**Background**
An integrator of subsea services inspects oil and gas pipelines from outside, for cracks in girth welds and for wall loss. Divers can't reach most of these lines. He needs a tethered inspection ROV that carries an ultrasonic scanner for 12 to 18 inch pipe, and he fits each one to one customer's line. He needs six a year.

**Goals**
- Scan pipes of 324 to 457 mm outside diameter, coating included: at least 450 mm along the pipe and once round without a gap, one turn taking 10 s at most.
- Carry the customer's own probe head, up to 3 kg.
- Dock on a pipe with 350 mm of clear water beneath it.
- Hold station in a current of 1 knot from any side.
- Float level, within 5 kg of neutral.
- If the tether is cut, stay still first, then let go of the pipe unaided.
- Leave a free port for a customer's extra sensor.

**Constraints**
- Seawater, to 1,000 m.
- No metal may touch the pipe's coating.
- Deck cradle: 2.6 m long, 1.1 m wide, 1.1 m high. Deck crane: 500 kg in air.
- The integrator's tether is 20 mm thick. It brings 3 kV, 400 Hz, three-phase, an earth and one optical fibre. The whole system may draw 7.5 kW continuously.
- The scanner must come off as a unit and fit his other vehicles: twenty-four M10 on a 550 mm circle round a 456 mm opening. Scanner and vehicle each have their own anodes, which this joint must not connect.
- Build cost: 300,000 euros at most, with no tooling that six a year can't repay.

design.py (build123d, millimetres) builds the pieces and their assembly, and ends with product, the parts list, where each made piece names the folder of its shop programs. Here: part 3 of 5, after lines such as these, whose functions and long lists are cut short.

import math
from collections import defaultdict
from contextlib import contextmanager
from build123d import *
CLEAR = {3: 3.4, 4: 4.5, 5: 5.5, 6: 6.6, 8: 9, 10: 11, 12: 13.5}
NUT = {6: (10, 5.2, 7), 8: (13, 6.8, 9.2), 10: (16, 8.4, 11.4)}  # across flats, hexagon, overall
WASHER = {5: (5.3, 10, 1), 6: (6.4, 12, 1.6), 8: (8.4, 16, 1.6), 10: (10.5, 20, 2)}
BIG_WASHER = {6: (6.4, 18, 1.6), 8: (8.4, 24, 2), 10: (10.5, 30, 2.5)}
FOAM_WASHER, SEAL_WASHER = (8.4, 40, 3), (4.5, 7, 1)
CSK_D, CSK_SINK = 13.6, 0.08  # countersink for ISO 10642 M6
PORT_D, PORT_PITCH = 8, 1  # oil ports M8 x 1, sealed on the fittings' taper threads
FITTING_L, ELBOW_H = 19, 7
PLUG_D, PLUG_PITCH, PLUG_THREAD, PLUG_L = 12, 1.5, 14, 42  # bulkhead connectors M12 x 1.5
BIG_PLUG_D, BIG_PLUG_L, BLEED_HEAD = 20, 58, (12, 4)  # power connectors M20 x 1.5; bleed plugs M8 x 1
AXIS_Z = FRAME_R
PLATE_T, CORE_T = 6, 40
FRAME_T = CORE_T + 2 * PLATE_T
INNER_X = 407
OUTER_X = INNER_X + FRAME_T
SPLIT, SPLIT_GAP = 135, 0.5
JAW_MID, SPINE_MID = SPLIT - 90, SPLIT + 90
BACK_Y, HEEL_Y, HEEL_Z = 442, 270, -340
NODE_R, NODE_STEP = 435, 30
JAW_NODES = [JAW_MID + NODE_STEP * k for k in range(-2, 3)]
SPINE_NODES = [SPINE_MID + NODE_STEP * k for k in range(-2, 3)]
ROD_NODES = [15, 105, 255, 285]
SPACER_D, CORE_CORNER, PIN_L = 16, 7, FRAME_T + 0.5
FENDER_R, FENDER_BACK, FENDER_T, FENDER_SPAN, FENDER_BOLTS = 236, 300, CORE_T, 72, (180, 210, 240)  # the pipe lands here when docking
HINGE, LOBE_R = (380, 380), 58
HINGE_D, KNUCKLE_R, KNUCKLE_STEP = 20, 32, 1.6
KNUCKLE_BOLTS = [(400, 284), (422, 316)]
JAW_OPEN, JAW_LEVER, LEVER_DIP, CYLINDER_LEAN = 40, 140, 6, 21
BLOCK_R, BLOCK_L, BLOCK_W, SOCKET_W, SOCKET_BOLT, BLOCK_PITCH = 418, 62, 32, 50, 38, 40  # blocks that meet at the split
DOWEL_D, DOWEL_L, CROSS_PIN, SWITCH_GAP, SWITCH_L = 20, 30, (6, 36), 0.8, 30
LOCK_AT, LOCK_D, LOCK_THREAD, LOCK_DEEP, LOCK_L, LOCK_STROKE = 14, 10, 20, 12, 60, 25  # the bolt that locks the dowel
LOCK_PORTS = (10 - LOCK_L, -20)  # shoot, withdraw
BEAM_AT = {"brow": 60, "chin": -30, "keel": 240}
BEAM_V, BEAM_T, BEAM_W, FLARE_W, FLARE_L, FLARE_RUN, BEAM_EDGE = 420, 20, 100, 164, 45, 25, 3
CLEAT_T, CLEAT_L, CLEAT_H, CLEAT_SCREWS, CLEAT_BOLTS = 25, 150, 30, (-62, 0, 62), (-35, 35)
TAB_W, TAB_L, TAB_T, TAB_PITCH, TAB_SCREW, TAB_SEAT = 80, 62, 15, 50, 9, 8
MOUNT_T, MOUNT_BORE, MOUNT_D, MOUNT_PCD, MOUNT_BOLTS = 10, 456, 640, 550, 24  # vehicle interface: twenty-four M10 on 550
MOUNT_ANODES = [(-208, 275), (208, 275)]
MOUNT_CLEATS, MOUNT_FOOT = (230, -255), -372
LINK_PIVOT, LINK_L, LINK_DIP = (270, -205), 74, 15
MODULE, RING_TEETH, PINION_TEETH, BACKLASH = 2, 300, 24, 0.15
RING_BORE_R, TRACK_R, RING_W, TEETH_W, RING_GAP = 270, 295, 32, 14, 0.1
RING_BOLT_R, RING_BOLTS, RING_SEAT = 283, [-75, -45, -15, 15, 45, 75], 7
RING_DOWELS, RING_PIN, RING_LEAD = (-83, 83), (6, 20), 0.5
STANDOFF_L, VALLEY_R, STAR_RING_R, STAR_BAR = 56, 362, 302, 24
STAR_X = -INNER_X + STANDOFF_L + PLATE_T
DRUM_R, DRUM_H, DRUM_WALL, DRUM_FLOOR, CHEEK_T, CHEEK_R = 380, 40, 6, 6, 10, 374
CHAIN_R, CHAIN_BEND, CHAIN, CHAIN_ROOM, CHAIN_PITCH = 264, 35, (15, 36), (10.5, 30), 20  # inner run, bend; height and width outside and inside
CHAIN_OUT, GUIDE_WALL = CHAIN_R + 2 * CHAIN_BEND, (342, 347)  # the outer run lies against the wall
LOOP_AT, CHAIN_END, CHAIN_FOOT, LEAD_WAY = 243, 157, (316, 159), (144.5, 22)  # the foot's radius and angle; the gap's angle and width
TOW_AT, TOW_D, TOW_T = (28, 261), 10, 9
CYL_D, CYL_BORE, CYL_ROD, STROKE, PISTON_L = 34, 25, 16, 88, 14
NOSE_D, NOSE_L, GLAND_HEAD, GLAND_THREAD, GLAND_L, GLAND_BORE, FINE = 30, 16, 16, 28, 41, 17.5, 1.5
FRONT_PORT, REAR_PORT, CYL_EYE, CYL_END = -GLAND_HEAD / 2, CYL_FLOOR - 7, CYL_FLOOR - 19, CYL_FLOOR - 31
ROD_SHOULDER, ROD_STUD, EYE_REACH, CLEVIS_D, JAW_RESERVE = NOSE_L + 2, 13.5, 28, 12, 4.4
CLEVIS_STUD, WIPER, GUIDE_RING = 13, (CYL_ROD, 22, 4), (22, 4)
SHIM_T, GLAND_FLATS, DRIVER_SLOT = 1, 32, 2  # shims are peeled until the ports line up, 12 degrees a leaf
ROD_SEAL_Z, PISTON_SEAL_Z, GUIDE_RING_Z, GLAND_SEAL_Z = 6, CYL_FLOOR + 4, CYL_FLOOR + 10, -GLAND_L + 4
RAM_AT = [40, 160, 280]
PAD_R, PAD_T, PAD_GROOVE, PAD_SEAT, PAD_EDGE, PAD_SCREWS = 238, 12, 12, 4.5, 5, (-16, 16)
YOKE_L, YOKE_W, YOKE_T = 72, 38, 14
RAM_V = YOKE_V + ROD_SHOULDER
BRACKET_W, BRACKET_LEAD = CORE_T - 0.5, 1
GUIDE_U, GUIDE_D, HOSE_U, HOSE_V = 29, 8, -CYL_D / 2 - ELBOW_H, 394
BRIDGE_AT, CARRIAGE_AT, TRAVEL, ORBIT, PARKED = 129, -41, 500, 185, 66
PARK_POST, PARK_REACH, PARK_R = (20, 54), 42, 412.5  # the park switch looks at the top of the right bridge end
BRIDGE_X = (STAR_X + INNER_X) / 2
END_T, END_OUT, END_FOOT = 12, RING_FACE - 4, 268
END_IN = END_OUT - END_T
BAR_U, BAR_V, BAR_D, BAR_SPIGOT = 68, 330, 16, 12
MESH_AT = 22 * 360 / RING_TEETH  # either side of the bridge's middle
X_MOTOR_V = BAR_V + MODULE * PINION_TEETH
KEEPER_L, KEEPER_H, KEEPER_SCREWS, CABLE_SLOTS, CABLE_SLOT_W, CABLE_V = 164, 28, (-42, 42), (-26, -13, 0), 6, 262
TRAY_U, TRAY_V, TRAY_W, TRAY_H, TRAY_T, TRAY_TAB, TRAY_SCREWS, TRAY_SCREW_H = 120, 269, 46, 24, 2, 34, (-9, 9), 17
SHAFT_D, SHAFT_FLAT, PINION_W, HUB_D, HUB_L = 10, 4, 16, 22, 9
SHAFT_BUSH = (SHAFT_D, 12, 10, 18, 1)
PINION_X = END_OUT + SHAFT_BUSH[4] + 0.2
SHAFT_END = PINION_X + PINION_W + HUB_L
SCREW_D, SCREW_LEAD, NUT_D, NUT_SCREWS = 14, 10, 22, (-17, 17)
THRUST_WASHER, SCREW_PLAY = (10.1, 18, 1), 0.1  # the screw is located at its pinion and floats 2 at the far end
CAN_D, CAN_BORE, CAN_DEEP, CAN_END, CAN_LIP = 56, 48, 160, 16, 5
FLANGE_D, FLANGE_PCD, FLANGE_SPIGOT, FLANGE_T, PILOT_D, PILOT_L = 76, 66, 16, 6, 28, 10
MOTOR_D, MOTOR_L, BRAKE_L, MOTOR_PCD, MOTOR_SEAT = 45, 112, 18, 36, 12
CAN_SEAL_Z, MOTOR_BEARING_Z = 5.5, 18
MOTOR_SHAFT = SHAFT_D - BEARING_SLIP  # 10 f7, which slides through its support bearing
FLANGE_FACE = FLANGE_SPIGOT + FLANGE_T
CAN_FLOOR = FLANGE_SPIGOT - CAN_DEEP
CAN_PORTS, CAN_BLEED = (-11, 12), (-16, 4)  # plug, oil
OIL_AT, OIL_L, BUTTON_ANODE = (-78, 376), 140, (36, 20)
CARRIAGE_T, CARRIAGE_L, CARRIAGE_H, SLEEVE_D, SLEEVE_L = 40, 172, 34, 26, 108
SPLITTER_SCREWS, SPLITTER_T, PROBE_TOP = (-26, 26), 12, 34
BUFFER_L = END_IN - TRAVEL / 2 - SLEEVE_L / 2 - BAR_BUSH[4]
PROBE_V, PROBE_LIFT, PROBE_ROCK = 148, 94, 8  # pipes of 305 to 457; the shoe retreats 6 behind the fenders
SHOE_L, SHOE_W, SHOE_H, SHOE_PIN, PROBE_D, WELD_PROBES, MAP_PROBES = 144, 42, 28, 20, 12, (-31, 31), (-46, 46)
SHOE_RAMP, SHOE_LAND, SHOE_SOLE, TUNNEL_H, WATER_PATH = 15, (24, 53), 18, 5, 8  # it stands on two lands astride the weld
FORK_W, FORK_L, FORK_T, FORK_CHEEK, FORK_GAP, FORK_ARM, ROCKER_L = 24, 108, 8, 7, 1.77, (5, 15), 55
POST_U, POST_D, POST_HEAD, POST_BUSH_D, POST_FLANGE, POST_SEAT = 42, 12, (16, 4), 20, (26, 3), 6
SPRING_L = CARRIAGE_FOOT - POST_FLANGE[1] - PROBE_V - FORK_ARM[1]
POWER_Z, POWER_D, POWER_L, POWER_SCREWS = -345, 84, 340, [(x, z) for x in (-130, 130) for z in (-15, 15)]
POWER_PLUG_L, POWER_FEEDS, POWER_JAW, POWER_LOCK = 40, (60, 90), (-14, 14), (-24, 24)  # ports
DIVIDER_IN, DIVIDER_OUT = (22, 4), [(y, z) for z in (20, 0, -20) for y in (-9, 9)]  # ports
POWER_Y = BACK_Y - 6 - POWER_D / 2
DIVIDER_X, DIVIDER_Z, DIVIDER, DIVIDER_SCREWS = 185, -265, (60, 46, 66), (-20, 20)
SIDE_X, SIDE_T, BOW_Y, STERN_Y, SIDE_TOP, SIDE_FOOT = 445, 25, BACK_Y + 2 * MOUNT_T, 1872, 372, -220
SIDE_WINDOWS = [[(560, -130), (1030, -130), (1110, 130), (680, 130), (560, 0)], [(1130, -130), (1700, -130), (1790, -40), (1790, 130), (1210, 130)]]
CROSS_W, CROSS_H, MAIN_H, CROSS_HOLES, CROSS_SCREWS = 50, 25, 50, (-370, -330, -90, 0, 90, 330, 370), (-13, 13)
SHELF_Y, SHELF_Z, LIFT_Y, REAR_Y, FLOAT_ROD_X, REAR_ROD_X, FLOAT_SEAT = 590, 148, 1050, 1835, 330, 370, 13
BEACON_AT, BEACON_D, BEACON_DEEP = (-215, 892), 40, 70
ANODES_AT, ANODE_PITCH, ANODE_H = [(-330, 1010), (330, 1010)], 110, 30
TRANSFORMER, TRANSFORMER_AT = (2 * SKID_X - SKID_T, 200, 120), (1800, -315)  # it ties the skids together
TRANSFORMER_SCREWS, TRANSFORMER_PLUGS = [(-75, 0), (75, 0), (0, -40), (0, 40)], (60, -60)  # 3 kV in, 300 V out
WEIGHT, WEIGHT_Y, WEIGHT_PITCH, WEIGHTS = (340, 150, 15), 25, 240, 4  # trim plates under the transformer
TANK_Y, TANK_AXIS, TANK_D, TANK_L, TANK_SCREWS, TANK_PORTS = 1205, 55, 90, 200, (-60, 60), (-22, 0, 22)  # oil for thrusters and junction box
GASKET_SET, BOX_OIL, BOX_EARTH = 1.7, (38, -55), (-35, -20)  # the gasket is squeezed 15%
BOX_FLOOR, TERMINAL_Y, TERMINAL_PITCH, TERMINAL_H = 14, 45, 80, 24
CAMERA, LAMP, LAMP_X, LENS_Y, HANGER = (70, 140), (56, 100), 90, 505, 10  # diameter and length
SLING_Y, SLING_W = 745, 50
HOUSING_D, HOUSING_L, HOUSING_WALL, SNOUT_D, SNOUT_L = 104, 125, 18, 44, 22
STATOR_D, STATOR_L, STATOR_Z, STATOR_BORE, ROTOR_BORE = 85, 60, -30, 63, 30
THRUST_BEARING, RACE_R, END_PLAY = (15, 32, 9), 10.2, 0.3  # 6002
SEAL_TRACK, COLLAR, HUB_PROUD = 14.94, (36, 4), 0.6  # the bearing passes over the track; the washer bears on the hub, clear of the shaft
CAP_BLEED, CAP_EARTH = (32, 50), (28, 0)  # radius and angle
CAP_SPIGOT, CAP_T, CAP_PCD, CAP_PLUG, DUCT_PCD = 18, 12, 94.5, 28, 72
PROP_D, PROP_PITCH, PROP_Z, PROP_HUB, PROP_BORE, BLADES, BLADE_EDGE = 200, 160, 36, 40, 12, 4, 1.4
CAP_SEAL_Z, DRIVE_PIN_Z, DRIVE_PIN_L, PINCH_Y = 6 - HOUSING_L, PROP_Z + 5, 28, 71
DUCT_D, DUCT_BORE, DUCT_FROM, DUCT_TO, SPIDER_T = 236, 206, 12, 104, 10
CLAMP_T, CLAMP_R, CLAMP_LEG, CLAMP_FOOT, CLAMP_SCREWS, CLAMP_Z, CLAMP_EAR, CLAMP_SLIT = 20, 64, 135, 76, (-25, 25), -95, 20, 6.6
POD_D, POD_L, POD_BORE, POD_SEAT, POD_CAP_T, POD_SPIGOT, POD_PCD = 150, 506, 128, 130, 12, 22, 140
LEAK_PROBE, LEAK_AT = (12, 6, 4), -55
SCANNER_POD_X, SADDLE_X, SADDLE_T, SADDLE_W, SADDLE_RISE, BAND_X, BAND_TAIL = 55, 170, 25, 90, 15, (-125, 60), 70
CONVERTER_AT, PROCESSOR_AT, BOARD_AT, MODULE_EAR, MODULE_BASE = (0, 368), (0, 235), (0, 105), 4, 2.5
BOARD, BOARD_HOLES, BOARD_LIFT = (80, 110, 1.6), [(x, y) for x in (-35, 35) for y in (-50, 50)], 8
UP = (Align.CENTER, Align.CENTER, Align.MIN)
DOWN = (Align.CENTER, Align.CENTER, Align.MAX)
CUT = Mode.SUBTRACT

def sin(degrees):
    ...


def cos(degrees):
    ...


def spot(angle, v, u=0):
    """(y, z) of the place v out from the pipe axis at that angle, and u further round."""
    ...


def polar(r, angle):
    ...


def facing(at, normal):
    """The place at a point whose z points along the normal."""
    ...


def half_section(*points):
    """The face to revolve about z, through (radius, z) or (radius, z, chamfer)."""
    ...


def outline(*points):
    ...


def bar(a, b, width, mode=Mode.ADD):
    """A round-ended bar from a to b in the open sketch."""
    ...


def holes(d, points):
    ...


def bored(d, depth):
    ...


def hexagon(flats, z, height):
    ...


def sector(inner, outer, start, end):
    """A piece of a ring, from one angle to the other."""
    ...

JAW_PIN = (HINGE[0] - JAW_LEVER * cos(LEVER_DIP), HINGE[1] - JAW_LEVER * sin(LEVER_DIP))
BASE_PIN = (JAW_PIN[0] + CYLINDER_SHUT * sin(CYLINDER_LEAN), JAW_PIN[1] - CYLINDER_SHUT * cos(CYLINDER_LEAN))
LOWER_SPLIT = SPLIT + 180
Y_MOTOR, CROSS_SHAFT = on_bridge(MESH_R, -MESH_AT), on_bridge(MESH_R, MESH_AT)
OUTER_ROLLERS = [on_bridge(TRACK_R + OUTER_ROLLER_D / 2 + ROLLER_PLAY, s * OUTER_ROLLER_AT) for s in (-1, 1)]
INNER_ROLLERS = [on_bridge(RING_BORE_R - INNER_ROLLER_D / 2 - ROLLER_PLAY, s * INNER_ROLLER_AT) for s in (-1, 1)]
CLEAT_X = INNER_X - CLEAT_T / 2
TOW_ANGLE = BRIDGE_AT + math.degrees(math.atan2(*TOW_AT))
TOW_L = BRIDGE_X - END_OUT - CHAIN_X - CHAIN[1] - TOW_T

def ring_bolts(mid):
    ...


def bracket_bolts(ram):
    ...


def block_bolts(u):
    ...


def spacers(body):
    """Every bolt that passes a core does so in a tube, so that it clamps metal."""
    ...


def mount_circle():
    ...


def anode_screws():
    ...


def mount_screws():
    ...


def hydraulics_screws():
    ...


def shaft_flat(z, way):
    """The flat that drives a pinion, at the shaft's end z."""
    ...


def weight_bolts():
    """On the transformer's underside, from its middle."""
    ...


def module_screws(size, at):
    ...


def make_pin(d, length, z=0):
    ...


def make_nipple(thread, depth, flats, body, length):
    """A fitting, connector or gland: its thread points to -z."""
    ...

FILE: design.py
def make_lock_cylinder():
    """z = 0 on its seat, with the thread toward +z and its ports toward +y."""
    with BuildPart() as part:
        revolve(half_section((0, -LOCK_L), (12, -LOCK_L, 1), (12, 0), (LOCK_THREAD / 2, 0), (LOCK_THREAD / 2, LOCK_DEEP, 1), (0, LOCK_DEEP)), Axis.Z)
        hexagon(24, -10, 10)
        with Locations((0, 0, LOCK_DEEP)):
            bored(LOCK_D, LOCK_DEEP + LOCK_STROKE + 10)
        for z in LOCK_PORTS:
            stub((0, 12, z), (0, 1, 0))
    return part.part


def make_lock_bolt():
    foot = -LOCK_STROKE - 10
    return make_pin(LOCK_D - 0.05, (BLOCK_L - DOWEL_D) / 2 - 0.6 - foot, foot)


def make_connector():
    with BuildPart() as part:
        add(make_nipple(PLUG_D, PLUG_THREAD, 17, 14, PLUG_L))
        revolve(half_section((0, 9), (8.5, 9, 1), (8.5, 27, 1), (0, 27)), Axis.Z)  # locking sleeve of the keyed plug
    return part.part


def make_power_connector():
    with BuildPart() as part:
        add(make_nipple(BIG_PLUG_D, PLUG_THREAD, 27, 22, BIG_PLUG_L))
        revolve(half_section((0, 13), (13.5, 13, 1), (13.5, 38, 1), (0, 38)), Axis.Z)
    return part.part


def make_leak_probe():
    with BuildPart() as part:
        Box(*LEAK_PROBE, align=UP)
    return part.part


def chain_band(height):
    """The chain's run in the spine's drum half, from the bridge round the loop to the fixed end."""
    tow, loop, fixed = (SPINE_MID - a for a in (TOW_ANGLE - 2, LOOP_AT, CHAIN_END))
    with BuildSketch() as band:
        add(sector(CHAIN_R - height / 2, CHAIN_R + height / 2, loop, tow))
        add(sector(CHAIN_OUT - height / 2, CHAIN_OUT + height / 2, loop, fixed))
        with PolarLocations(CHAIN_R + CHAIN_BEND, 1, loop):
            add(sector(CHAIN_BEND - height / 2, CHAIN_BEND + height / 2, 180, 360))
    return band.sketch


def make_cable_chain():
    (height, width), (room_h, room_w) = CHAIN, CHAIN_ROOM
    loop, step = SPINE_MID - LOOP_AT, lambda r: math.degrees(CHAIN_PITCH / r)
    with BuildPart() as part:
        extrude(chain_band(height), width)
        extrude(Pos(0, 0, (width - room_w) / 2) * chain_band(room_h), room_w, mode=CUT)
        with BuildSketch(Plane.XY.offset((width - room_w) / 2)):  # the gaps between the links' cross bars
            for r, end in ((CHAIN_R, TOW_ANGLE), (CHAIN_OUT, CHAIN_END)):
                count = int((LOOP_AT - end) / step(r))
                with PolarLocations(r, count, loop + step(r) / 2, count * step(r)):
                    Rectangle(height + 2, CHAIN_PITCH / 2)
            with PolarLocations(CHAIN_R + CHAIN_BEND, 1, loop):
                with PolarLocations(CHAIN_BEND, 5, 198, 180):
                    Rectangle(height + 2, CHAIN_PITCH / 2)
        extrude(amount=room_w, mode=CUT)
        with BuildSketch():
            foot = SPINE_MID - CHAIN_FOOT[1]
            bar(polar(CHAIN_FOOT[0], foot), polar(CHAIN_OUT - 6, foot), 18)
            holes(CLEAR[6], [polar(CHAIN_FOOT[0], foot)])
        extrude(amount=(width - room_w) / 2)
    return part.part


def make_tow_bracket():
    with BuildPart() as part:
        with BuildSketch():
            SlotOverall(22, TOW_D, rotation=90)
        extrude(amount=TOW_T)
        Hole(5 / 2)
    return part.part


def make_jaw_switch():
    with BuildPart() as part:
        Cylinder(PORT_D / 2, SWITCH_L, align=UP)
    return part.part


def make_switch_nut():
    with BuildPart() as part:
        hexagon(NUT[8][0], 0, 4)
        Hole(PORT_D / 2)
    return part.part


def make_eye(thread, ring, wire, male):
    """An eye bolt or ring nut, by its ring's middle diameter and its wire."""
    collar = 2.2 * thread
    with BuildPart() as part:
        revolve(half_section((0, 0), (collar / 2, 0), (collar / 2, 0.3 * thread), (collar / 3, thread + wire / 3), (0, thread + wire / 3)), Axis.Z)
        with Locations((0, 0, thread + ring / 2 + wire / 4)):
            Torus(ring / 2, wire / 2, rotation=(90, 0, 0))
        if male:
            Cylinder(thread / 2, 27, align=DOWN)
        else:
            Cylinder(thread / 2, thread + 2, align=UP, mode=CUT)
    return part.part


def make_gear_motor(length):
    with BuildPart() as part:
        revolve(half_section((0, -length), (18, -length, 1), (18, 16 - MOTOR_L), (MOTOR_D / 2, 16 - MOTOR_L, 1), (MOTOR_D / 2, 0, 0.5), (12.5, 0),
                             (12.5, 2.5), (0, 2.5)), Axis.Z)
        with Locations((0, 0, 2.5)):
            bored(SHAFT_D + 0.06, 22.5)
        with PolarLocations(MOTOR_PCD / 2, 4):
            bored(4, 10)
    return part.part


def make_motor_shaft():
    tip = FLANGE_FACE + SHAFT_END - END_IN
    with BuildPart() as part:
        revolve(half_section((0, -19.9), (MOTOR_SHAFT / 2, -19.9), (MOTOR_SHAFT / 2, tip, 0.5), (0, tip)), Axis.Z)
        shaft_flat(tip, 1)
    return part.part


def make_lead_screw():
    """Five starts, with a root of 11.5."""
    shoulder, r = END_IN - SHAFT_BUSH[4] - WASHER[10][2] - SCREW_PLAY, SHAFT_D / 2
    with BuildPart() as part:
        revolve(half_section((0, -END_OUT), (r, -END_OUT, 0.5), (r, -shoulder), (SCREW_D / 2, -shoulder), (SCREW_D / 2, shoulder), (r, shoulder),
                             (r, SHAFT_END, 0.5), (0, SHAFT_END)), Axis.Z)
        shaft_flat(SHAFT_END, 1)
    return part.part


def make_lead_nut():
    with BuildPart() as part:
        Cylinder(NUT_D / 2, 34, align=DOWN)
        with BuildSketch():
            SlotOverall(46, 26, rotation=90)
            holes(CLEAR[4], [(0, u) for u in NUT_SCREWS])
        extrude(amount=6)
        Hole(SCREW_D / 2 + 0.05)
    return part.part


def make_probe():
    with BuildPart() as part:
        revolve(half_section((0, 0.5), (PROBE_D / 2, 0.5, 0.5), (PROBE_D / 2, SHOE_H + 3, 1), (2.5, SHOE_H + 3), (2.5, PROBE_TOP), (0, PROBE_TOP)),
                Axis.Z)
    return part.part


def make_splitter():
    """Moulded joint of the four probe leads, bridging the lead screw."""
    with BuildPart() as part:
        with BuildSketch():
            RectangleRounded(28, 64, 5)
            holes(SCREW_D + 4, [(0, 0)])
            holes(CLEAR[4], [(0, u) for u in SPLITTER_SCREWS])
        extrude(amount=SPLITTER_T)
    return part.part


def make_compensator():
    with BuildPart() as part:
        revolve(half_section((0, -10), (4, -10, 0.6), (4, 0), (11, 0), (11, 45), (9, 45), (9, OIL_L - 20), (11, OIL_L - 20), (11, OIL_L, 2),
                             (0, OIL_L)), Axis.Z)
    return part.part

def stub(at, way, length=FITTING_L, d=9):
    """A unit's own fitting or connector."""
    with Locations(facing(Vector(at) - Vector(way) * 6, way)):
        Cylinder(d / 2, length + 6, align=UP)


def make_power_unit():
    r = POWER_D / 2
    with BuildPart() as part:
        Cylinder(r, POWER_L, rotation=(0, 90, 0))
        chamfer(part.edges().filter_by(GeomType.CIRCLE), 3)
        with Locations(*[(x, 3, 0) for x in (POWER_SCREWS[0][0], POWER_SCREWS[-1][0])]):
            Box(36, POWER_D + 6, 50)
        with Locations(*[facing((x, r + 6, z), (0, 1, 0)) for x, z in POWER_SCREWS]):
            bored(6, 18)
        stub((0, 0, r), (0, 0, 1), POWER_PLUG_L, 16)
        for s in (-1, 1):
            for x in POWER_FEEDS:
                stub((s * x, 0, r), (0, 0, 1))
            for z in POWER_JAW:
                stub((s * POWER_L / 2, 0, z), (s, 0, 0))
            for y in POWER_LOCK:
                stub((s * POWER_L / 2, y, 0), (s, 0, 0))
    return part.part


def make_flow_divider():
    """Outlets toward +x; either face in y may be the foot."""
    with BuildPart() as part:
        Box(*DIVIDER)
        chamfer(part.edges(), 2)
        with Locations(*[facing((0, s * DIVIDER[1] / 2, z), (0, s, 0)) for s in (-1, 1) for z in DIVIDER_SCREWS]):
            bored(6, 18)
        for z in DIVIDER_IN:
            stub((-DIVIDER[0] / 2, 0, z), (-1, 0, 0))
        for y, z in DIVIDER_OUT:
            stub((DIVIDER[0] / 2, y, z), (1, 0, 0))
    return part.part


def make_stator():
    top, foot = STATOR_Z, STATOR_Z - STATOR_L
    with BuildPart() as part:
        revolve(half_section((STATOR_BORE / 2, foot - 6), (STATOR_D / 2 - 3, foot - 6, 2), (STATOR_D / 2 - 3, foot), (STATOR_D / 2, foot),
                             (STATOR_D / 2, top), (STATOR_D / 2 - 3, top), (STATOR_D / 2 - 3, top + 6, 2), (STATOR_BORE / 2, top + 6)), Axis.Z)
    return part.part


def make_hung_housing(d, length):
    """A camera or a lamp that looks toward -y from under a cross bar; z = 0 on its foot."""
    with BuildPart() as part:
        with Locations(facing((0, LENS_Y - SHELF_Y, -HANGER - d / 2), (0, 1, 0))):
            Cylinder(d / 2, length, align=UP)
            Cylinder(d / 2 + 3, 22, align=UP)
            Cylinder(d / 2 - 6, 3, align=UP, mode=CUT)
            Cylinder(8, length + 25, align=UP)
        with Locations((0, -8, 0)):
            Box(24, 40, HANGER + 8, align=DOWN)
        bored(8, 17)
    return part.part


def make_beacon():
    r = BEACON_D / 2
    with BuildPart() as part:
        revolve(half_section((0, -BEACON_DEEP), (r, -BEACON_DEEP, 1), (r, 0), (r + 6, 0), (r + 6, 8, 1), (r - 2, 8), (r - 2, 42, 7), (0, 42)), Axis.Z)
    return part.part


def make_anode():
    with BuildPart() as part:
        with BuildSketch():
            SlotOverall(ANODE_PITCH + 50, 60, rotation=90)
        extrude(amount=ANODE_H, taper=10)
        with Locations(*[facing((0, s * ANODE_PITCH / 2, 0), (0, 0, -1)) for s in (-1, 1)]):
            bored(8, 22)
    return part.part


def make_button_anode():
    d, height = BUTTON_ANODE
    with BuildPart() as part:
        revolve(half_section((0, -10), (4, -10, 0.6), (4, 0), (d / 2, 0), (d / 2, height, 4), (0, height)), Axis.Z)
    return part.part


def make_trim_weight():
    with BuildPart() as part:
        with BuildSketch():
            RectangleRounded(*WEIGHT[:2], 10)
            holes(CLEAR[8], [(s * WEIGHT_PITCH / 2, 0) for s in (-1, 1)])
        extrude(amount=WEIGHT[2])
    return part.part


def transformer_threads():
    """The mouth and the floor of each tapped hole, from the transformer's middle."""
    x, deep = TRANSFORMER[0] / 2, 22
    ends = [((s * x, y, z), (s * (x - deep), y, z)) for s in (-1, 1) for y, z in TRANSFORMER_SCREWS]
    return ends + [((x, y, z), (x, y, z + deep)) for x, y, z in weight_bolts()]


def make_transformer():
    with BuildPart() as part:
        Box(*TRANSFORMER)
        fillet(part.edges().filter_by(Axis.X), 12)
        for mouth, floor in transformer_threads():
            with Locations(facing(mouth, out := Vector(mouth) - Vector(floor))):
                bored(8, out.length)
        for x in TRANSFORMER_PLUGS:
            stub((x, -TRANSFORMER[1] / 2, 0), (0, -1, 0), POWER_PLUG_L, 26)
    return part.part


def make_oil_tank():
    """It lies along x; z = 0 on its feet."""
    r, axis = TANK_D / 2, TANK_AXIS
    with BuildPart() as part:
        with Locations((0, 0, axis)):
            Cylinder(r, TANK_L, rotation=(0, 90, 0))
        chamfer(part.edges().filter_by(GeomType.CIRCLE), 3)
        with Locations(*[(x, 0, 0) for x in TANK_SCREWS]):
            Box(30, 60, axis / 2, align=UP)
        with Locations(*[facing((x, 0, 0), (0, 0, -1)) for x in TANK_SCREWS]):
            bored(8, 16)
        stub((BOX_OIL[0], 0, axis + r), (0, 0, 1))
        for s in (-1, 1):
            for y in TANK_PORTS:
                stub((s * TANK_L / 2, y, axis), (s, 0, 0))
    return part.part


def make_terminal_block():
    with BuildPart() as part:
        Box(TERMINAL_PITCH + 12, 24, 4, align=UP)
        Box(TERMINAL_PITCH - 12, 24, TERMINAL_H, align=UP)
        with GridLocations(TERMINAL_PITCH, 0, 2, 1):
            Hole(CLEAR[4] / 2)
    return part.part


def make_module(size):
    """An encased electronic module on a base with two ears."""
    width, length, height = size
    with BuildPart() as part:
        Box(width, length, MODULE_BASE, align=UP)
        Box(width, length - 4 * MODULE_EAR, height, align=UP)
        with Locations(*module_screws(size, (0, 0))):
            Hole(CLEAR[3] / 2)
    return part.part


def make_board_spacer():
    with BuildPart() as part:
        hexagon(5, 0, BOARD_LIFT)
        Cylinder(1.5, 6, align=DOWN)
        with Locations((0, 0, BOARD_LIFT)):
            bored(3, 6)
    return part.part


def make_sling_eye():
    """The bridle's sewn eye round a side frame's top rail; z = 0 on the rail."""
    rail = SIDE_TOP - SIDE_WINDOWS[0][2][1]
    with BuildPart() as part:
        with BuildSketch(Plane.XZ):
            with Locations((0, -rail / 2)):
                RectangleRounded(SIDE_T + 4, rail + 4, 2)
                Rectangle(SIDE_T, rail, mode=CUT)
        extrude(amount=SLING_W / 2, both=True)
    return part.part


def make_band(bar_height, thickness, tail=0):
    """A heavy cable tie or a steel band round the pod and its cross bar; the origin is the pod's axis."""
    low = -POD_D / 2 - SADDLE_RISE - bar_height
    corner = math.degrees(math.atan2(low, CROSS_W / 2) + math.acos(POD_D / 2 / math.hypot(CROSS_W / 2, low)))
    touch = polar(POD_D / 2, corner)
    with BuildPart() as part:
        with BuildSketch(Plane.YZ) as band:
            Circle(POD_D / 2)
            outline((-touch[0], touch[1]), (-CROSS_W / 2, low), (CROSS_W / 2, low), touch)
            inside = band.sketch_local
            offset(amount=thickness)
            add(inside, mode=CUT)
            with Locations((0, POD_D / 2 + thickness / 2)):
                Rectangle(14, 8, align=(Align.CENTER, Align.MIN))
                if tail:
                    Rectangle(thickness, tail, rotation=-20, align=(Align.CENTER, Align.MIN))
        extrude(amount=4.5, both=True)
    return part.part


# ---- Assembly: each copy is put on a body, in the order in which it is fitted
places, bodies, steps = defaultdict(list), defaultdict(list, frame=[]), [[]]
joins, joints, couples, loops, stops, drives, springs, cables = [], [], [], [], [], [], [], []
X, Y, Z = Vector(1, 0, 0), Vector(0, 1, 0), Vector(0, 0, 1)
LEVEL = Pos(0, 0, AXIS_Z)
FLIP = Rot(180, 0, 0)
JAW_BAR, RAM_BAR = (50, 60), (30, 35)  # oil pressure at the rated and at the peak force; the rams lie behind the reducing valve
JAW_DRIVE = {"rated": 2450, "peak": 2900, "speed": 15, "brake": True}  # pushing open
RAM_DRIVE = {"rated": 1470, "peak": 1720, "speed": 10, "brake": True}
LOCK_DRIVE = {"rated": 375, "peak": 450, "speed": 50}  # withdrawing, at 50 and 60 bar on 75 mm2


def point(place, x=0, y=0, z=0):
    return (place * Pos(x, y, z)).position


def way(place, x=0, y=0, z=0):
    return (point(place, x, y, z) - place.position).normalized()


def xyz(vector):
    return [round(c, 4) for c in vector]


def flat(x):
    """The place of a piece that is drawn flat and lies across the pipe, from x toward +x."""
    return Plane(origin=(x, 0, AXIS_Z), x_dir=Y, z_dir=X).location


def radial(angle, x=0):
    """x along the pipe, y round it, z outward."""
    return Location((x, 0, AXIS_Z), (90 - angle, 0, 0))


def half(x, mid, s):
    """The place of a half ring that stands on x and faces s * x."""
    return Plane(origin=(x, 0, AXIS_Z), x_dir=(0, *spot(mid, 1)), z_dir=s * X).location


def across(x, at, s):
    return facing((x, at[0], at[1] + AXIS_Z), s * X)


def enter(names, source, travel, **words):
    step = {"put": names, **words}
    if steps[-1] and "in_place" not in words:
        step.update({"path": [xyz(move) for move in source]} if isinstance(source, list) else {"from": xyz(source), "travel": travel})
    steps[-1].append(step)


def copy(piece, place, body="frame"):
    places[piece].append(place)
    bodies[body].append(name := f"{piece}-{len(places[piece])}")
    return name


def put(piece, place, body="frame", source=None, travel=120, **words):
    """One copy, which comes from its own +z unless a source is given."""
    name = copy(piece, place, body)
    enter([name], way(place, z=1) if source is None else source, travel, **words)
    return name


def put_all(piece, spots, body="frame", travel=60):
    names = [copy(piece, place, body) for place in spots]
    enter(names, way(spots[0], z=1), travel)
    return names


@contextmanager
def group(name, source, travel=300):
    steps.append([])
    yield
    inner = steps.pop()
    steps[-1].append({"group": name, "steps": inner})
    first = all("group" in step for step in steps[-1])
    steps[-1].append({"put": ["@" + name]}) if first else enter(["@" + name], source, travel)


def washers(d, spots, body, large=False):
    """Gives the places on top of them."""
    put_all(f"Large washer M{d}" if large else f"Washer M{d}", spots, body, 25)
    return [place * Pos(0, 0, (BIG_WASHER if large else WASHER)[d][2]) for place in spots]


def screws(d, length, spots, body="frame", washer=False, large=False):
    """Screws and studs that have no lock nut go in with thread locker."""
    return put_all(f"Screw M{d}x{length}", washers(d, spots, body, large) if washer or large else spots, body, length + 2)


def sems(d, length, spots, body="frame"):
    return put_all(f"Sems screw M{d}x{length}", spots, body, length + 2)


def nuts(d, spots, body="frame", washer=False, large=False):
    return put_all(f"Nut M{d}", washers(d, spots, body, large) if washer or large else spots, body, 22)


def joint(name, kind, on, place, axis, limits=None, **words):
    joints.append({"name": name, "type": kind, "on": on, "moves": name, "at": xyz(place.position), "axis": xyz(axis),
                   **({"range": limits} if limits else {}), **words})


def bearing(size, place, fixed, turning, seat, source):
    """Without a seat to be pressed into, the outer ring floats."""
    outer, inner = copy(f"Bearing {size} outer", place, fixed), copy(f"Bearing {size} inner", place, turning)
    enter([outer, inner], source, 130)
    if seat:
        joins.append([outer, seat, "press"])
    return inner


def fit_cylinder(name, place, body, rod_body, out=0):
    """Barrel, piston rod and gland with their seals; the rod stands out so far."""
    barrel, ahead = put("Barrel", place, body), way(place, z=1)
    with group(name + " piston", ahead, 140):
        rod = put("Piston rod", place * Pos(0, 0, out), rod_body)
        put("Piston seal", place * Pos(0, 0, PISTON_SEAL_Z + out), rod_body, -ahead, 15)
        put("Piston ring", place * Pos(0, 0, GUIDE_RING_Z - GUIDE_RING[1] / 2 + out), rod_body, ahead, 140)
    with group(name + " gland", ahead, 75):
        gland = put("Gland", place, body)
        put("Barrel shim", place * Pos(0, 0, -GLAND_HEAD), body, -ahead, 30)
        put("Piston seal", place * Pos(0, 0, GLAND_SEAL_Z), body, -ahead, 15)
        put("Rod seal", place * Pos(0, 0, ROD_SEAL_Z), body, travel=20)
        joins.append([put("Wiper", place * Pos(0, 0, NOSE_L - WIPER[2]), body, travel=10), gland, "press"])
    return barrel, gland, rod


def cylinder_ports(place):
    return [place * facing((0, CYL_D / 2, z), Y) for z in (FRONT_PORT, REAR_PORT)]


def jaw_cylinder(s):
    return Location((s * (INNER_X + FRAME_T / 2), BASE_PIN[0], BASE_PIN[1] + AXIS_Z), (CYLINDER_LEAN, 0, 0)) * Pos(0, 0, -CYL_EYE)


def fit_jaw_cylinder(s, side):
    place, barrel_body, rod_body = jaw_cylinder(s), f"{side} jaw barrel", f"{side} jaw rod"
    eye = place * Pos(0, 0, ROD_SHOULDER + EYE_REACH + JAW_RESERVE)
    with group(f"{side} jaw cylinder", s * X, 60):
        barrel, gland, rod = fit_cylinder(f"{side} jaw", place, barrel_body, rod_body, JAW_RESERVE)
        put("Rod eye", eye, rod_body, travel=18)
        put_all("Hose fitting", cylinder_ports(place), barrel_body, 10)
    joint(barrel_body, "hinge", "frame", place * Pos(0, 0, CYL_EYE), X, [-11, 1])
    joint(rod_body, "slide", barrel_body, place, way(place, z=1), [-JAW_RESERVE, STROKE - JAW_RESERVE])
    loops.append({"between": [rod_body, "jaw"], "at": xyz(eye.position), "axis": xyz(X)})
    drives.append({"joint": rod_body, "by": [barrel, rod], **JAW_DRIVE})
    stops.append({"joint": "jaw", "at": JAW_OPEN, "between": [rod, gland]})


def ram_place(s, angle):
    return radial(angle, s * (OUTER_X - PLATE_T - BRACKET_W / 2)) * Pos(0, 0, RAM_V) * FLIP


def ram_ports(s, angle):
    """The front elbow points outward along the barrel, the rear one through the inner plate."""
    return [ram_place(s, angle) * Plane(origin=(0, CYL_D / 2, z), x_dir=hose, z_dir=Y).location for z,
            hose in ((FRONT_PORT, -Z), (REAR_PORT, -s * X))]


def fit_ram(s, side, angle):
    """It slides into the frame from the bore, and three screws hold it from outside."""
    name, body = f"{side} ram {angle}", "jaw" if angle < SPLIT else "frame"
    place = ram_place(s, angle)
    yoke, pad = place * Pos(0, 0, ROD_SHOULDER), place * Pos(0, 0, ROD_SHOULDER + YOKE_T)
    with group(name, way(place, z=1), 230):
        barrel, gland, rod = fit_cylinder(name, place, body, name)
        put("Bracket shim", place * Pos(0, 0, -SHIM_T), body, travel=40)
        put("Ram bracket", place, body, travel=75)
        put_all("Elbow fitting", ram_ports(s, angle), body, 10)
        put("Ram yoke", yoke, name, travel=18)
        put("Guide rod", yoke * Pos(0, -GUIDE_U, 0) * FLIP, name, travel=70)
        put("Ram pad", pad, name, travel=15)
        sems(5, 16, [pad * Pos(0, u, PAD_SEAT) for u in PAD_SCREWS], name)
    screws(8, 25, [across(s * OUTER_X, at, s) for at in bracket_bolts(angle)], body)
    joint(name, "slide", body, place, way(place, z=1), [0, STROKE])
    stops.extend([{"joint": name, "at": 0, "between": [rod, barrel]}, {"joint": name, "at": STROKE, "between": [rod, gland]}])
    drives.append({"joint": name, "by": [barrel, rod], **RAM_DRIVE})


def split_place(s):
    return radial(LOWER_SPLIT, s * (INNER_X + FRAME_T / 2)) * Pos(0, 0, BLOCK_R)


def lock_place(s):
    return split_place(s) * Rot(0, 0, 180) * Pos(0, LOCK_AT, -BLOCK_L / 2)


def fit_socket(s, side):
    """The jaw's ram pulls the split open with 960 N; the lock's bolt takes that through the dowel."""
    block, lock, name = split_place(s), lock_place(s), f"{side} lock"
    with group(f"{side} socket", s * X, 60):
        put("Socket block", block * Rot(0, 0, 180))
        cylinder, bolt = copy("Lock cylinder", lock), copy("Lock bolt", lock, name)
        enter([cylinder, bolt], way(lock, z=-1), 25)
        if s < 0:
            put("Jaw switch", block * facing((0, -DOWEL_L - SWITCH_GAP, 0), -Y), travel=25)
            put("Switch nut", block * facing((0, -SOCKET_W, 0), -Y), travel=20)
    joint(name, "slide", "frame", lock, way(lock, z=1), [0, LOCK_STROKE])
    drives.append({"joint": name, "by": [cylinder, bolt], **LOCK_DRIVE})


def cleat_places(s):
    """Each cleat of an end frame, with its body."""
    beams = [(radial(angle, s * CLEAT_X) * Pos(0, 0, BEAM_V), "frame" if beam == "keel" else "jaw") for beam, angle in BEAM_AT.items()]
    return beams + [(radial(180, s * CLEAT_X) * Pos(0, -z, BACK_Y), "frame") for z in MOUNT_CLEATS]


HALVES = [("frame", SPINE_MID, SPINE_NODES), ("jaw", JAW_MID, JAW_NODES)]


def fit_end_frame(s, side):
    layer = lambda start, thickness: flat(s * start if s > 0 else -start - thickness)
    out, middle = s * X, s * (INNER_X + FRAME_T / 2)
    outside, inside = (lambda at: across(s * OUTER_X, at, s)), (lambda at: across(s * INNER_X, at, -s))
    block = split_place(s)
    put("Spine plate", layer(INNER_X, PLATE_T))
    put("Spine core", layer(INNER_X + PLATE_T, CORE_T), source=out)
    put("Fender", layer(INNER_X + PLATE_T, FENDER_T), source=out)
    with group(f"{side} knuckle", out, 60):
        knuckle = put("Knuckle", layer(INNER_X + PLATE_T, CORE_T))
        for k in (-1, 1):
            joins.append([put("Hinge bush", across(middle + k * (CORE_T / 2 - KNUCKLE_STEP), HINGE, k), travel=20), knuckle, "press"])
    fit_socket(s, side)
    put("Jaw plate", layer(INNER_X, PLATE_T), "jaw", -out)
    with group(f"{side} dowel", way(block, y=1), DOWEL_L + 5):
        holder = put("Dowel block", block, "jaw")
        put("Dowel", block * Plane(origin=(0, 0, 0), x_dir=X, z_dir=-Y).location, "jaw", travel=40)
        joins.append([put("Dowel pin", block * facing((-CROSS_PIN[1] / 2, BLOCK_W / 2, 0), X), "jaw", travel=45), holder, "press"])
    for core in ("Chin core", "Brow core"):
        put(core, layer(INNER_X + PLATE_T, CORE_T), "jaw", out)
    for body, _, _ in HALVES:
        put_all("Core spacer", [across(s * (INNER_X + PLATE_T), at, s) for at in spacers(body)], body)
    fit_jaw_cylinder(s, side)
    put("Spine plate", layer(OUTER_X - PLATE_T, PLATE_T), source=out)
    put("Jaw plate", layer(OUTER_X - PLATE_T, PLATE_T), "jaw", out)
    for body, pin, bolts in (("frame", BASE_PIN, block_bolts(-SOCKET_BOLT) + KNUCKLE_BOLTS), ("jaw", JAW_PIN, block_bolts(BLOCK_W / 2))):
        put("Clevis pin", inside(pin), body, travel=70)
        nuts(8, [across(s * (INNER_X + PIN_L), pin, s)], body, washer=True)
        put_all("Fitted bolt", [outside(at) for at in bolts], body, 65)
        nuts(8, [inside(at) for at in bolts], body)
    for cleat, body in cleat_places(s):
        put("Cleat", cleat, body, -out, 40)
        screws(8, 75, [cleat * facing((s * (FRAME_T + CLEAT_T / 2), u, -CLEAT_H / 2), out) for u in CLEAT_BOLTS], body)
    put("Hinge pin", outside(HINGE), "jaw", travel=60)
    if s < 0:
        fit_drum()
    for body, mid, nodes in HALVES:
        free_nodes = [spot(a, NODE_R) for a in nodes if a not in ROD_NODES]
        if s > 0:
            fit_right_ring(body, mid, free_nodes)
        else:
            fit_left_ring(body, mid, free_nodes, [spot(a, NODE_R) for a in nodes])
    for angle in RAM_AT:
        fit_ram(s, side, angle)


def fit_ring(name, place, body):
    """Two dowels, one in a reamed hole of the plate and one in its slot, put the halves back into the circle in which they were hobbed."""
    with group(name, way(place, z=1), 60):
        ring = put("Ring half", place, body)
        for a in RING_DOWELS:
            pin = put("Ring pin", place * Pos(*polar(RING_BOLT_R, a), 0.5 - PLATE_T), body, way(place, z=-1), 20)
            joins.append([pin, ring, "press"])


def park_post():
    return Plane(origin=(INNER_X, 0, AXIS_Z), x_dir=(0, *spot(BRIDGE_AT + PARKED, -1)), z_dir=-X).location * Pos(-NODE_R, 0, 0)


def fit_right_ring(body, mid, free_nodes):
    ring, parked = half(INNER_X, mid, -1), spot(BRIDGE_AT + PARKED, NODE_R)
    fit_ring(f"right ring on the {body}", ring, body)
    screws(6, 90, [ring * Pos(*polar(RING_BOLT_R, a), RING_W - RING_SEAT) for a in RING_BOLTS], body)
    nuts(6, [across(OUTER_X, at, 1) for at in ring_bolts(mid)], body)
    if parked in free_nodes:
        with group("park switch", -X, 60):
            put("Park post", park_post())
            put("Park switch", park_post() * facing((NODE_R - PARK_R, 0, PARK_REACH), -X), source=way(park_post(), x=1), travel=25)
            put("Switch nut", park_post() * facing((PARK_POST[0] / 2, 0, PARK_REACH), X), travel=20)
    screws(8, 70, [across(OUTER_X, at, 1) for at in free_nodes], body, washer=True)
    nuts(8, [across(INNER_X, at, -1) for at in free_nodes if at != parked], body, washer=True)


def fit_drum():
    for body, mid, _ in HALVES[::-1]:
        drum = half(-INNER_X, mid, 1)
        with group(f"drum on the {body}", X):
            put("Drum half", drum, body)
            if body == "frame":
                foot = drum * Pos(*polar(CHAIN_FOOT[0], mid - CHAIN_FOOT[1]))
                enter([copy("Cable chain", drum * Pos(0, 0, DRUM_FLOOR)), copy("Tow bracket", tow_place(TOW_L + TOW_T), "orbit")], X, 60)
                put("Countersunk M6x20", foot * Pos(0, 0, CSK_SINK) * FLIP, travel=25)
                nuts(6, [foot * Pos(0, 0, DRUM_FLOOR + (CHAIN[1] - CHAIN_ROOM[1]) / 2)])
        put_all("Countersunk M6x70", [drum * Pos(*polar(RING_BOLT_R, a), DRUM_FLOOR - CSK_SINK) for a in RING_BOLTS], body, 75)
        nuts(6, [across(-OUTER_X, at, -1) for at in ring_bolts(mid)], body)


def fit_left_ring(body, mid, free_nodes, nodes):
    star = half(STAR_X - PLATE_T, mid, 1)
    put_all("Standoff", [across(-INNER_X, at, 1) for at in nodes], body)
    with group(f"star on the {body}", X):
        put("Star plate", star, body)
        put("Drum cheek", star * Pos(0, 0, -CHEEK_T), body, -X)
        fit_ring(f"left ring on the {body}", star * Pos(0, 0, PLATE_T), body)
        screws(6, 40, [star * Pos(*polar(RING_BOLT_R, a), PLATE_T + RING_W - RING_SEAT) for a in RING_BOLTS], body)
        nuts(6, [star * Pos(*polar(RING_BOLT_R, a)) * FLIP for a in RING_BOLTS], body)
        enter([copy("Drum post", star * Pos(*polar(VALLEY_R, a), -CHEEK_T), body) for a in RING_BOLTS], -X, 30)
        screws(6, 30, [star * Pos(*polar(VALLEY_R, a), PLATE_T) for a in RING_BOLTS], body)
    screws(8, 130, [across(-OUTER_X, at, -1) for at in free_nodes], body, washer=True)
    nuts(8, [across(STAR_X, at, 1) for at in free_nodes], body, washer=True)


def fit_tie_rod(angle):
    at, body = spot(angle, NODE_R), "jaw" if angle < SPLIT else "frame"
    put("Tie rod", across((STAR_X + INNER_X) / 2, at, 1), body, way(radial(angle), z=1), 80)
    screws(8, 70, [across(OUTER_X, at, 1)], body, washer=True)
    screws(8, 130, [across(-OUTER_X, at, -1)], body, washer=True)


def beam_place(beam):
    return radial(BEAM_AT[beam]) * Pos(0, 0, BEAM_V), "frame" if beam == "keel" else "jaw"


def fit_beam_screws(beam, sides):
    place, body = beam_place(beam)
    put_all("Countersunk M6x35", [place * Pos(s * CLEAT_X, u, BEAM_T - CSK_SINK) for s in sides for u in CLEAT_SCREWS], body, 40)


def fit_beam(beam, sides):
    place, body = beam_place(beam)
    put("Keel beam" if beam == "keel" else "Beam", place * Rot(0, 0, 180 if beam == "brow" else 0), body)
    fit_beam_screws(beam, sides)
    if beam == "chin":
        tab = place * Plane(origin=(0, BEAM_W / 2, 0), x_dir=-X, z_dir=Y).location
        put("Tab", tab, body, travel=30)
        sems(6, 20, [tab * Pos(s * TAB_PITCH / 2, TAB_SCREW, TAB_T - TAB_SEAT) for s in (-1, 1)], body)


BRIDGE = radial(BRIDGE_AT, BRIDGE_X)
CARRIAGE = BRIDGE * Pos(CARRIAGE_AT, 0, BAR_V)
SHOE = BRIDGE * Pos(CARRIAGE_AT, 0, PROBE_V)


def axial(x, at, s, turn=0):
    """A place on the bridge whose z points along s * x, and whose x points at the pipe, turned so far toward +u."""
    return BRIDGE * Plane(origin=(x, *at), x_dir=(0, sin(turn), -cos(turn)), z_dir=s * X).location


def can_place(at):
    return axial(FLANGE_FACE - END_IN, at, -1)


def tow_place(out):
    """So far out from the left roller bar, toward the cable chain."""
    return axial(-END_OUT - out, TOW_AT, 1)


def fit_set_screw(pinion, body):
    put("Set screw M5x6", pinion * facing((SHAFT_FLAT + 6, 0, PINION_W + HUB_L / 2), X), body, travel=10)


def fit_pinion(place, body):
    pinion = put("Pinion", place, body, travel=30)
    fit_set_screw(place, body)
    return pinion


def fit_scan_motor(axis, at, turn):
    place, body = can_place(at), f"{axis} motor"
    spindle, ahead = axial(FLANGE_FACE - END_IN, at, -1, turn), way(place, z=1)
    with group(body, -ahead, 45):
        flange = put("Motor flange", place, "orbit")
        inner = bearing(6900, place * Pos(0, 0, MOTOR_BEARING_Z), "orbit", body, flange, ahead)  # pressed in while the bare flange lies on the anvil
        motor, shaft = copy(f"{axis.upper()} gear motor", place, "orbit"), copy(f"{axis.upper()} motor shaft", spindle, body)
        enter([motor, shaft], -ahead, 70)
        joins.append([inner, shaft, "glue"])  # anaerobic retaining compound, wicked in once the motor is screwed down; no press goes through its gears
        seats = [place * Pos(*polar(MOTOR_PCD / 2, a), MOTOR_SEAT) for a in (0, 90, 180, 270)]
        put_all("Seal washer", seats, "orbit", 25)  # these screws pass from the sea into the oil
        screws(4, 20, [seat * Pos(0, 0, SEAL_WASHER[2]) for seat in seats], "orbit")
        joins.append([put("Motor seal", place * Pos(0, 0, FLANGE_FACE + PILOT_L - 7), "orbit", travel=40), flange, "press"])
        put("Can seal", place * Pos(0, 0, CAN_SEAL_Z), "orbit", -ahead, 150)
        with group(body + " can", -ahead, CAN_DEEP):  # its connector's tail is plugged to the motor before it slides on
            put("Motor can", place, "orbit")
            for piece, port in (("Motor connector", (0, CAN_PORTS[0])), ("Hose fitting", (0, CAN_PORTS[1])), ("Bleed plug", CAN_BLEED)):
                put(piece, place * Pos(*port, CAN_FLOOR - CAN_END) * FLIP, "orbit", travel=20)
    for a in (45, 135, 225, 315):
        screws(4, 20, [place * Pos(*polar(FLANGE_PCD / 2, a), FLANGE_SPIGOT - CAN_LIP) * FLIP], "orbit")
    joint(body, "hinge", "orbit", place, -X)
    return motor, shaft


def probe_place(x):
    """The mapping probes stand back, so that the surface's second echo comes after the back wall's."""
    return SHOE * Pos(x, 0, WATER_PATH * (x in MAP_PROBES))


def fit_probe_holder(carriage):
    outward = way(BRIDGE, z=1)
    for s in (-1, 1):
        bush = put("Post bush", CARRIAGE * Pos(0, s * POST_U, -CARRIAGE_H / 2), "scan", -outward, 40)
        joins.append([bush, carriage, "press"])
        seat = SHOE * Pos(0, s * POST_U, FORK_ARM[1])
        post = put("Probe post", seat, "probe lift", travel=200)
        spring = put("Probe spring", seat, "probe lift", -outward, 160)
        springs.append({"copy": spring, "from": ["probe lift", xyz(seat.position)], "to": ["scan", xyz(point(seat, z=SPRING_L))]})
    with group("probe holder", -outward, 20):
        fork = put("Probe fork", SHOE, "probe lift")
        with group("probe shoe", -outward, 40):
            shoe = put("Probe shoe", SHOE, "probe rock")
            for piece, row in (("Weld probe", WELD_PROBES), ("Mapping probe", MAP_PROBES)):
                put_all(piece, [probe_place(x) for x in row], "probe rock", 30)
            put_all("Set screw M4x10", [SHOE * facing((x, PROBE_D / 2 + 10, SHOE_PIN), Y) for x in WELD_PROBES + MAP_PROBES], "probe rock", 15)
        joins.append([put("Rocker pin", SHOE * facing((0, -ROCKER_L / 2, SHOE_PIN), Y), "probe lift", travel=85), fork, "press"])
    joint("probe lift", "slide", "scan", CARRIAGE, outward, [0, PROBE_LIFT])
    joint("probe rock", "hinge", "probe lift", SHOE * Pos(0, 0, SHOE_PIN), way(BRIDGE, y=1), [-PROBE_ROCK, PROBE_ROCK], holds_by="load")
    stops.extend([{"joint": "probe lift", "at": 0, "between": [post, bush]}, {"joint": "probe lift", "at": PROBE_LIFT, "between": [fork, bush]}])
    stops.extend({"joint": "probe rock", "at": s * PROBE_ROCK, "between": [shoe, fork]} for s in (-1, 1))


def fit_carriage():
    carriage = put("Carriage", CARRIAGE, "scan")
    bushes = {}
    for k in (-1, 1):
        with group(f"sleeve {k + 2}", X, 90):
            sleeve = put("Sleeve", CARRIAGE * facing((0, k * BAR_U, 0), X), "scan")
            for s in (-1, 1):
                bushes[k, s] = put("Bar bush", CARRIAGE * facing((s * SLEEVE_L / 2, k * BAR_U, 0), s * X), "scan", travel=20)
                joins.append([bushes[k, s], sleeve, "press"])
        put("Set screw M5x6", CARRIAGE * facing((0, k * (BAR_U + SLEEVE_D / 2 + 5.98), 0), k * Y), "scan", travel=10)
    face = CARRIAGE * Plane(origin=(CARRIAGE_T / 2, 0, 0), x_dir=-Z, z_dir=X).location
    nut, screw = copy("Lead nut", face, "scan"), copy("Lead screw", axial(0, (0, BAR_V), -1, 180 + 180 / PINION_TEETH), "lead screw")
    enter([nut, screw], X, 400)
    screws(4, 16, [face * Pos(0, u, 6) for u in NUT_SCREWS], "scan")
    back = CARRIAGE * Plane(origin=(-CARRIAGE_T / 2, 0, 0), x_dir=Z, z_dir=-X).location
    put("Probe splitter", back, "scan", travel=330)
    screws(4, 20, [back * Pos(0, u, SPLITTER_T) for u in SPLITTER_SCREWS], "scan")
    put("Washer M10", axial(SHAFT_BUSH[4] + SCREW_PLAY - END_IN, (0, BAR_V), 1), "lead screw", -X, 50)
    fit_probe_holder(carriage)
    return nut, screw, bushes

def fit_bridge():
    end_place = lambda s: BRIDGE * Plane(origin=(END_IN if s > 0 else -END_OUT, 0, 0), x_dir=Y, z_dir=X).location
    with group("bridge", [way(radial(BRIDGE_AT + MESH_AT), z=1) * 10, way(BRIDGE, z=1) * 35, Z * 450]):
        nut, screw, bushes = fit_carriage()
        bars = put_all("Guide bar", [axial(0, (k * BAR_U, BAR_V), 1) for k in (-1, 1)], "orbit", 440)
        for s in (-1, 1):
            buffer = put("Buffer", axial(s * (END_IN - BUFFER_L), (-BAR_U, BAR_V), s), "orbit", travel=45)
            joins.append([buffer, bars[0], "press"])
            stops.append({"joint": "scan", "at": s * TRAVEL / 2 - CARRIAGE_AT, "between": [bushes[-1, s], buffer]})
            with group(f"bridge end {s + 2}", s * X, 50):
                end = put("Bridge end", end_place(s), "orbit")
                joins.append([put("Shaft bush", axial(s * END_IN, (0, BAR_V), -s), "orbit", travel=15), end, "press"])
                joins.append([put("Shaft bush", axial(s * END_OUT, CROSS_SHAFT, s), "orbit", travel=15), end, "press"])
            sems(6, 16, [axial(s * END_OUT, (k * BAR_U, BAR_V), s) for k in (-1, 1)], "orbit")
            put_all("Outer roller", [axial(s * END_OUT, at, s) for at in OUTER_ROLLERS], "orbit")
            put_all("Roller axle", [axial(s * END_OUT, at, s) for at in OUTER_ROLLERS], "orbit", 45)
        put("Cable tray", BRIDGE * Pos(0, TRAY_U, TRAY_V) * Rot(90, 0, 0), "orbit", -way(BRIDGE, z=1), 80)
        for s in (-1, 1):
            screws(5, 12, [axial(s * (END_IN - TRAY_T), (TRAY_U - TRAY_SCREW_H, TRAY_V + v), -s) for v in TRAY_SCREWS], "orbit")
        put("Cross shaft", axial(0, CROSS_SHAFT, 1, -MESH_AT), "cross shaft", travel=720)
        cross_pinion, _ = [fit_pinion(axial(s * PINION_X, CROSS_SHAFT, s, -MESH_AT), "cross shaft") for s in (-1, 1)]
        put("Thrust washer", axial(-END_OUT, (0, BAR_V), -1), "lead screw", travel=30)
        screw_pinion = fit_pinion(axial(-PINION_X, (0, BAR_V), -1, 180 + 180 / PINION_TEETH), "lead screw")
        x_motor, x_shaft = fit_scan_motor("x", (0, X_MOTOR_V), 0)
        x_pinion = fit_pinion(axial(-PINION_X, (0, X_MOTOR_V), -1), "x motor")
        put("Compensator", axial(-END_IN, OIL_AT, 1), "orbit", travel=15)
        put("Button anode", axial(END_IN, OIL_AT, -1), "orbit", travel=15)
    y_place = axial(-PINION_X, Y_MOTOR, -1, MESH_AT + 180)
    y_pinion = put("Pinion", y_place, "y motor", way(y_place, x=1), 60)
    y_motor, y_shaft = fit_scan_motor("y", Y_MOTOR, MESH_AT + 180)
    fit_set_screw(y_place, "y motor")
    for s in (-1, 1):
        with group(f"roller bar {s + 2}", [way(BRIDGE, z=-1) * 40, -s * X * 60, way(BRIDGE, z=-1) * 100]):
            put("Roller bar", end_place(s), "orbit")
            put_all("Inner roller", [axial(s * END_OUT, at, s) for at in INNER_ROLLERS], "orbit")
            put_all("Roller axle", [axial(s * END_OUT, at, s) for at in INNER_ROLLERS], "orbit", 45)
        screws(5, 40, [BRIDGE * Pos(s * (END_IN + END_T / 2), u, END_FOOT - KEEPER_H) * FLIP for u in KEEPER_SCREWS], "orbit")
    put("Tow sleeve", tow_place(TOW_L), "orbit", way(BRIDGE, z=-1), 60)
    screws(5, 65, [tow_place(-END_T)], "orbit")
    joint("cross shaft", "hinge", "orbit", axial(0, CROSS_SHAFT, 1), -X)
    joint("lead screw", "hinge", "orbit", axial(0, (0, BAR_V), 1), -X)
    joint("scan", "slide", "orbit", CARRIAGE, X, [s * TRAVEL / 2 - CARRIAGE_AT for s in (-1, 1)])
    ratio = RING_TEETH / PINION_TEETH
    couples.extend([{"follows": "y motor", "drive": "orbit", "ratio": ratio, "between": [y_pinion, "Ring half-4"], "planet": True},
                    {"follows": "cross shaft", "drive": "orbit", "ratio": ratio, "between": [cross_pinion, "Ring half-3"], "planet": True},
                    {"follows": "lead screw", "drive": "scan", "ratio": 360 / SCREW_LEAD, "between": [screw, nut], "unit": True},
                    {"follows": "x motor", "drive": "lead screw", "ratio": -1, "between": [x_pinion, screw_pinion]}])
    drives.extend([{"joint": "orbit", "by": [y_motor, y_shaft], "rated": 59, "peak": 115, "speed": 57, "brake": True},  # 5 N m and 120 rpm through 12.5 : 1
                   {"joint": "scan", "by": [x_motor, x_shaft], "rated": 200, "peak": 300, "speed": 100}])  # lead 10; the drive stops at 1 N m


def wall(y):
    """The place of a plate whose rear face is at y, with x to the right, y up and z ahead."""
    return Plane(origin=(0, y, AXIS_Z), x_dir=X, z_dir=-Y).location


MOUNT = wall(BACK_Y + MOUNT_T)
POWER = LEVEL * Pos(0, POWER_Y, POWER_Z)


def divider_place(s):
    return LEVEL * Pos(s * DIVIDER_X, BACK_Y - DIVIDER[1] / 2, DIVIDER_Z) * Rot(0, 0, 0 if s > 0 else 180)


def fit_mount():
    behind = lambda x, z: MOUNT * Pos(x, z, CSK_SINK) * FLIP
    with group("mount", Y):
        plate = put("Mount plate", MOUNT)
        joins.extend([bush, plate, "press"] for bush in put_all("Top-hat bush", [wall(BACK_Y) * Pos(*at) for at in mount_circle()], travel=15))
        put("Power unit", POWER, source=-Y)
        enter([copy("Flow divider", divider_place(s)) for s in (-1, 1)], -Y, 60)
        put_all("Countersunk M6x25", [behind(*at) for at in hydraulics_screws()], travel=30)
        put_all("Anode", [MOUNT * Pos(*at, MOUNT_T) * Rot(0, 0, 90) for at in MOUNT_ANODES])
        screws(8, 25, [MOUNT * Pos(*at) * FLIP for at in anode_screws()])  # their heads sit on bare metal
        link = MOUNT * Pos(*LINK_PIVOT, MOUNT_T)
        put("Lifting link", link * Rot(0, 0, -LINK_DIP))
        screws(10, 35, [link * Pos(0, 0, MOUNT_T)])
        nuts(10, [link * Pos(0, 0, -MOUNT_T) * FLIP])
    put_all("Countersunk M6x25", [behind(*at) for at in mount_screws()], travel=30)


def fit_scanner():
    joint("jaw", "hinge", "frame", across(0, HINGE, 1), -X, [0, JAW_OPEN], after={"orbit": PARKED}, holds_by="load")  # the oil in its two cylinders holds it
    joint("orbit", "hinge", "frame", LEVEL * Pos(BRIDGE_X, 0, 0), -X, [-ORBIT, ORBIT])
    with group("right end frame", X):
        fit_end_frame(1, "right")
    fit_beam("keel", [1])
    with group("left end frame", [way(radial(BEAM_AT["keel"]), z=-1) * 5, -X * 200]):
        fit_end_frame(-1, "left")
    fit_beam_screws("keel", [-1])
    for beam in ("brow", "chin"):
        fit_beam(beam, [-1, 1])
    fit_bridge()
    for angle in ROD_NODES:
        fit_tie_rod(angle)
    put("Hinge rod", across(0, HINGE, 1), "jaw", Z, 100)
    for s in (-1, 1):
        put("Large washer M8", across(s * (OUTER_X - PIN_L), HINGE, -s), "jaw", Z, 80)
        screws(8, 70, [across(s * (OUTER_X + 3), HINGE, s)], "jaw")
    fit_mount()
    stops.append({"joint": "jaw", "at": 0, "between": ["Dowel block-1", "Socket block-1"]})


def fit_thruster(name, clamp, source):
    place = clamp * Pos(0, 0, -CLAMP_Z)
    ahead = way(place, z=1)
    with group(name, source):
        housing = put("Thruster housing", place)
        front = bearing(6002, place * Pos(0, 0, -HOUSING_WALL), "frame", name, housing, -ahead)
        stator = put("Thruster stator", place, source=-ahead, travel=110)
        with group(name + " rotor", -ahead, 225):
            shaft = put("Thruster shaft", place, name)
            rotor = put("Thruster rotor", place * Pos(0, 0, STATOR_Z - STATOR_L), name, -ahead, 95)
            rear = bearing(6002, place * Pos(0, 0, CAP_SPIGOT - HOUSING_L - THRUST_BEARING[2]), "frame", name, None, -ahead)
        with group(name + " cap", -ahead, 30):  # its connector's tails are plugged to the stator before it goes on
            put("Thruster cap", place)
            put("Cap seal", place * Pos(0, 0, CAP_SEAL_Z), travel=20)
            screws(4, 6, [thruster_earth(clamp)])
            put("Connector", thruster_plug(clamp), travel=20)
            put("Hose fitting", thruster_plug(clamp, -1), travel=10)
            put("Bleed plug", place * Pos(*polar(*CAP_BLEED), -HOUSING_L - CAP_T) * FLIP, travel=10)
        screws(4, 20, [place * Pos(*polar(CAP_PCD / 2, a), -HOUSING_L - CAP_T) * FLIP for a in (45, 135, 225, 315)])
        seal = put("Thruster seal", place * Pos(0, 0, SNOUT_L - 7.5), travel=85)
        put("Thrust collar", place * Pos(0, 0, PROP_Z - COLLAR[1]), name, travel=70)
        pin = put("Drive pin", place * facing((0, 0, DRIVE_PIN_Z), X) * Pos(0, 0, -DRIVE_PIN_L / 2), name, travel=25)
        put("Duct", place)
        sems(5, 20, [place * Pos(*polar(DUCT_PCD / 2, a), SPIDER_T) for a in (45, 135, 225, 315)])
        put("Propeller", place, name, travel=80)
        nuts(10, [place * Pos(0, 0, PROP_Z + PROP_HUB)], name, large=True)
        holder = put("Thruster clamp", clamp, source=-ahead, travel=100)
        screws(6, 40, [clamp * facing((CLAMP_EAR, PINCH_Y, 0), X)])
    joins.extend([[stator, housing, "glue"], [rotor, shaft, "glue"], [front, shaft, "press"], [rear, shaft, "press"], [seal, housing, "press"],
                  [pin, shaft, "press"], [holder, housing, "clamp"]])
    joint(name, "hinge", "frame", place, ahead)
    drives.append({"joint": name, "by": [stator, rotor], "rated": 6, "peak": 15, "speed": 9000})


def thruster_plug(clamp, side=1):
    """side: 1 for the cable, -1 for the oil."""
    return clamp * Pos(0, side * CAP_PLUG, -CLAMP_Z - HOUSING_L - CAP_T) * FLIP


def thruster_earth(clamp):
    return clamp * Pos(*polar(*CAP_EARTH), CAP_SPIGOT - HOUSING_L - CLAMP_Z)
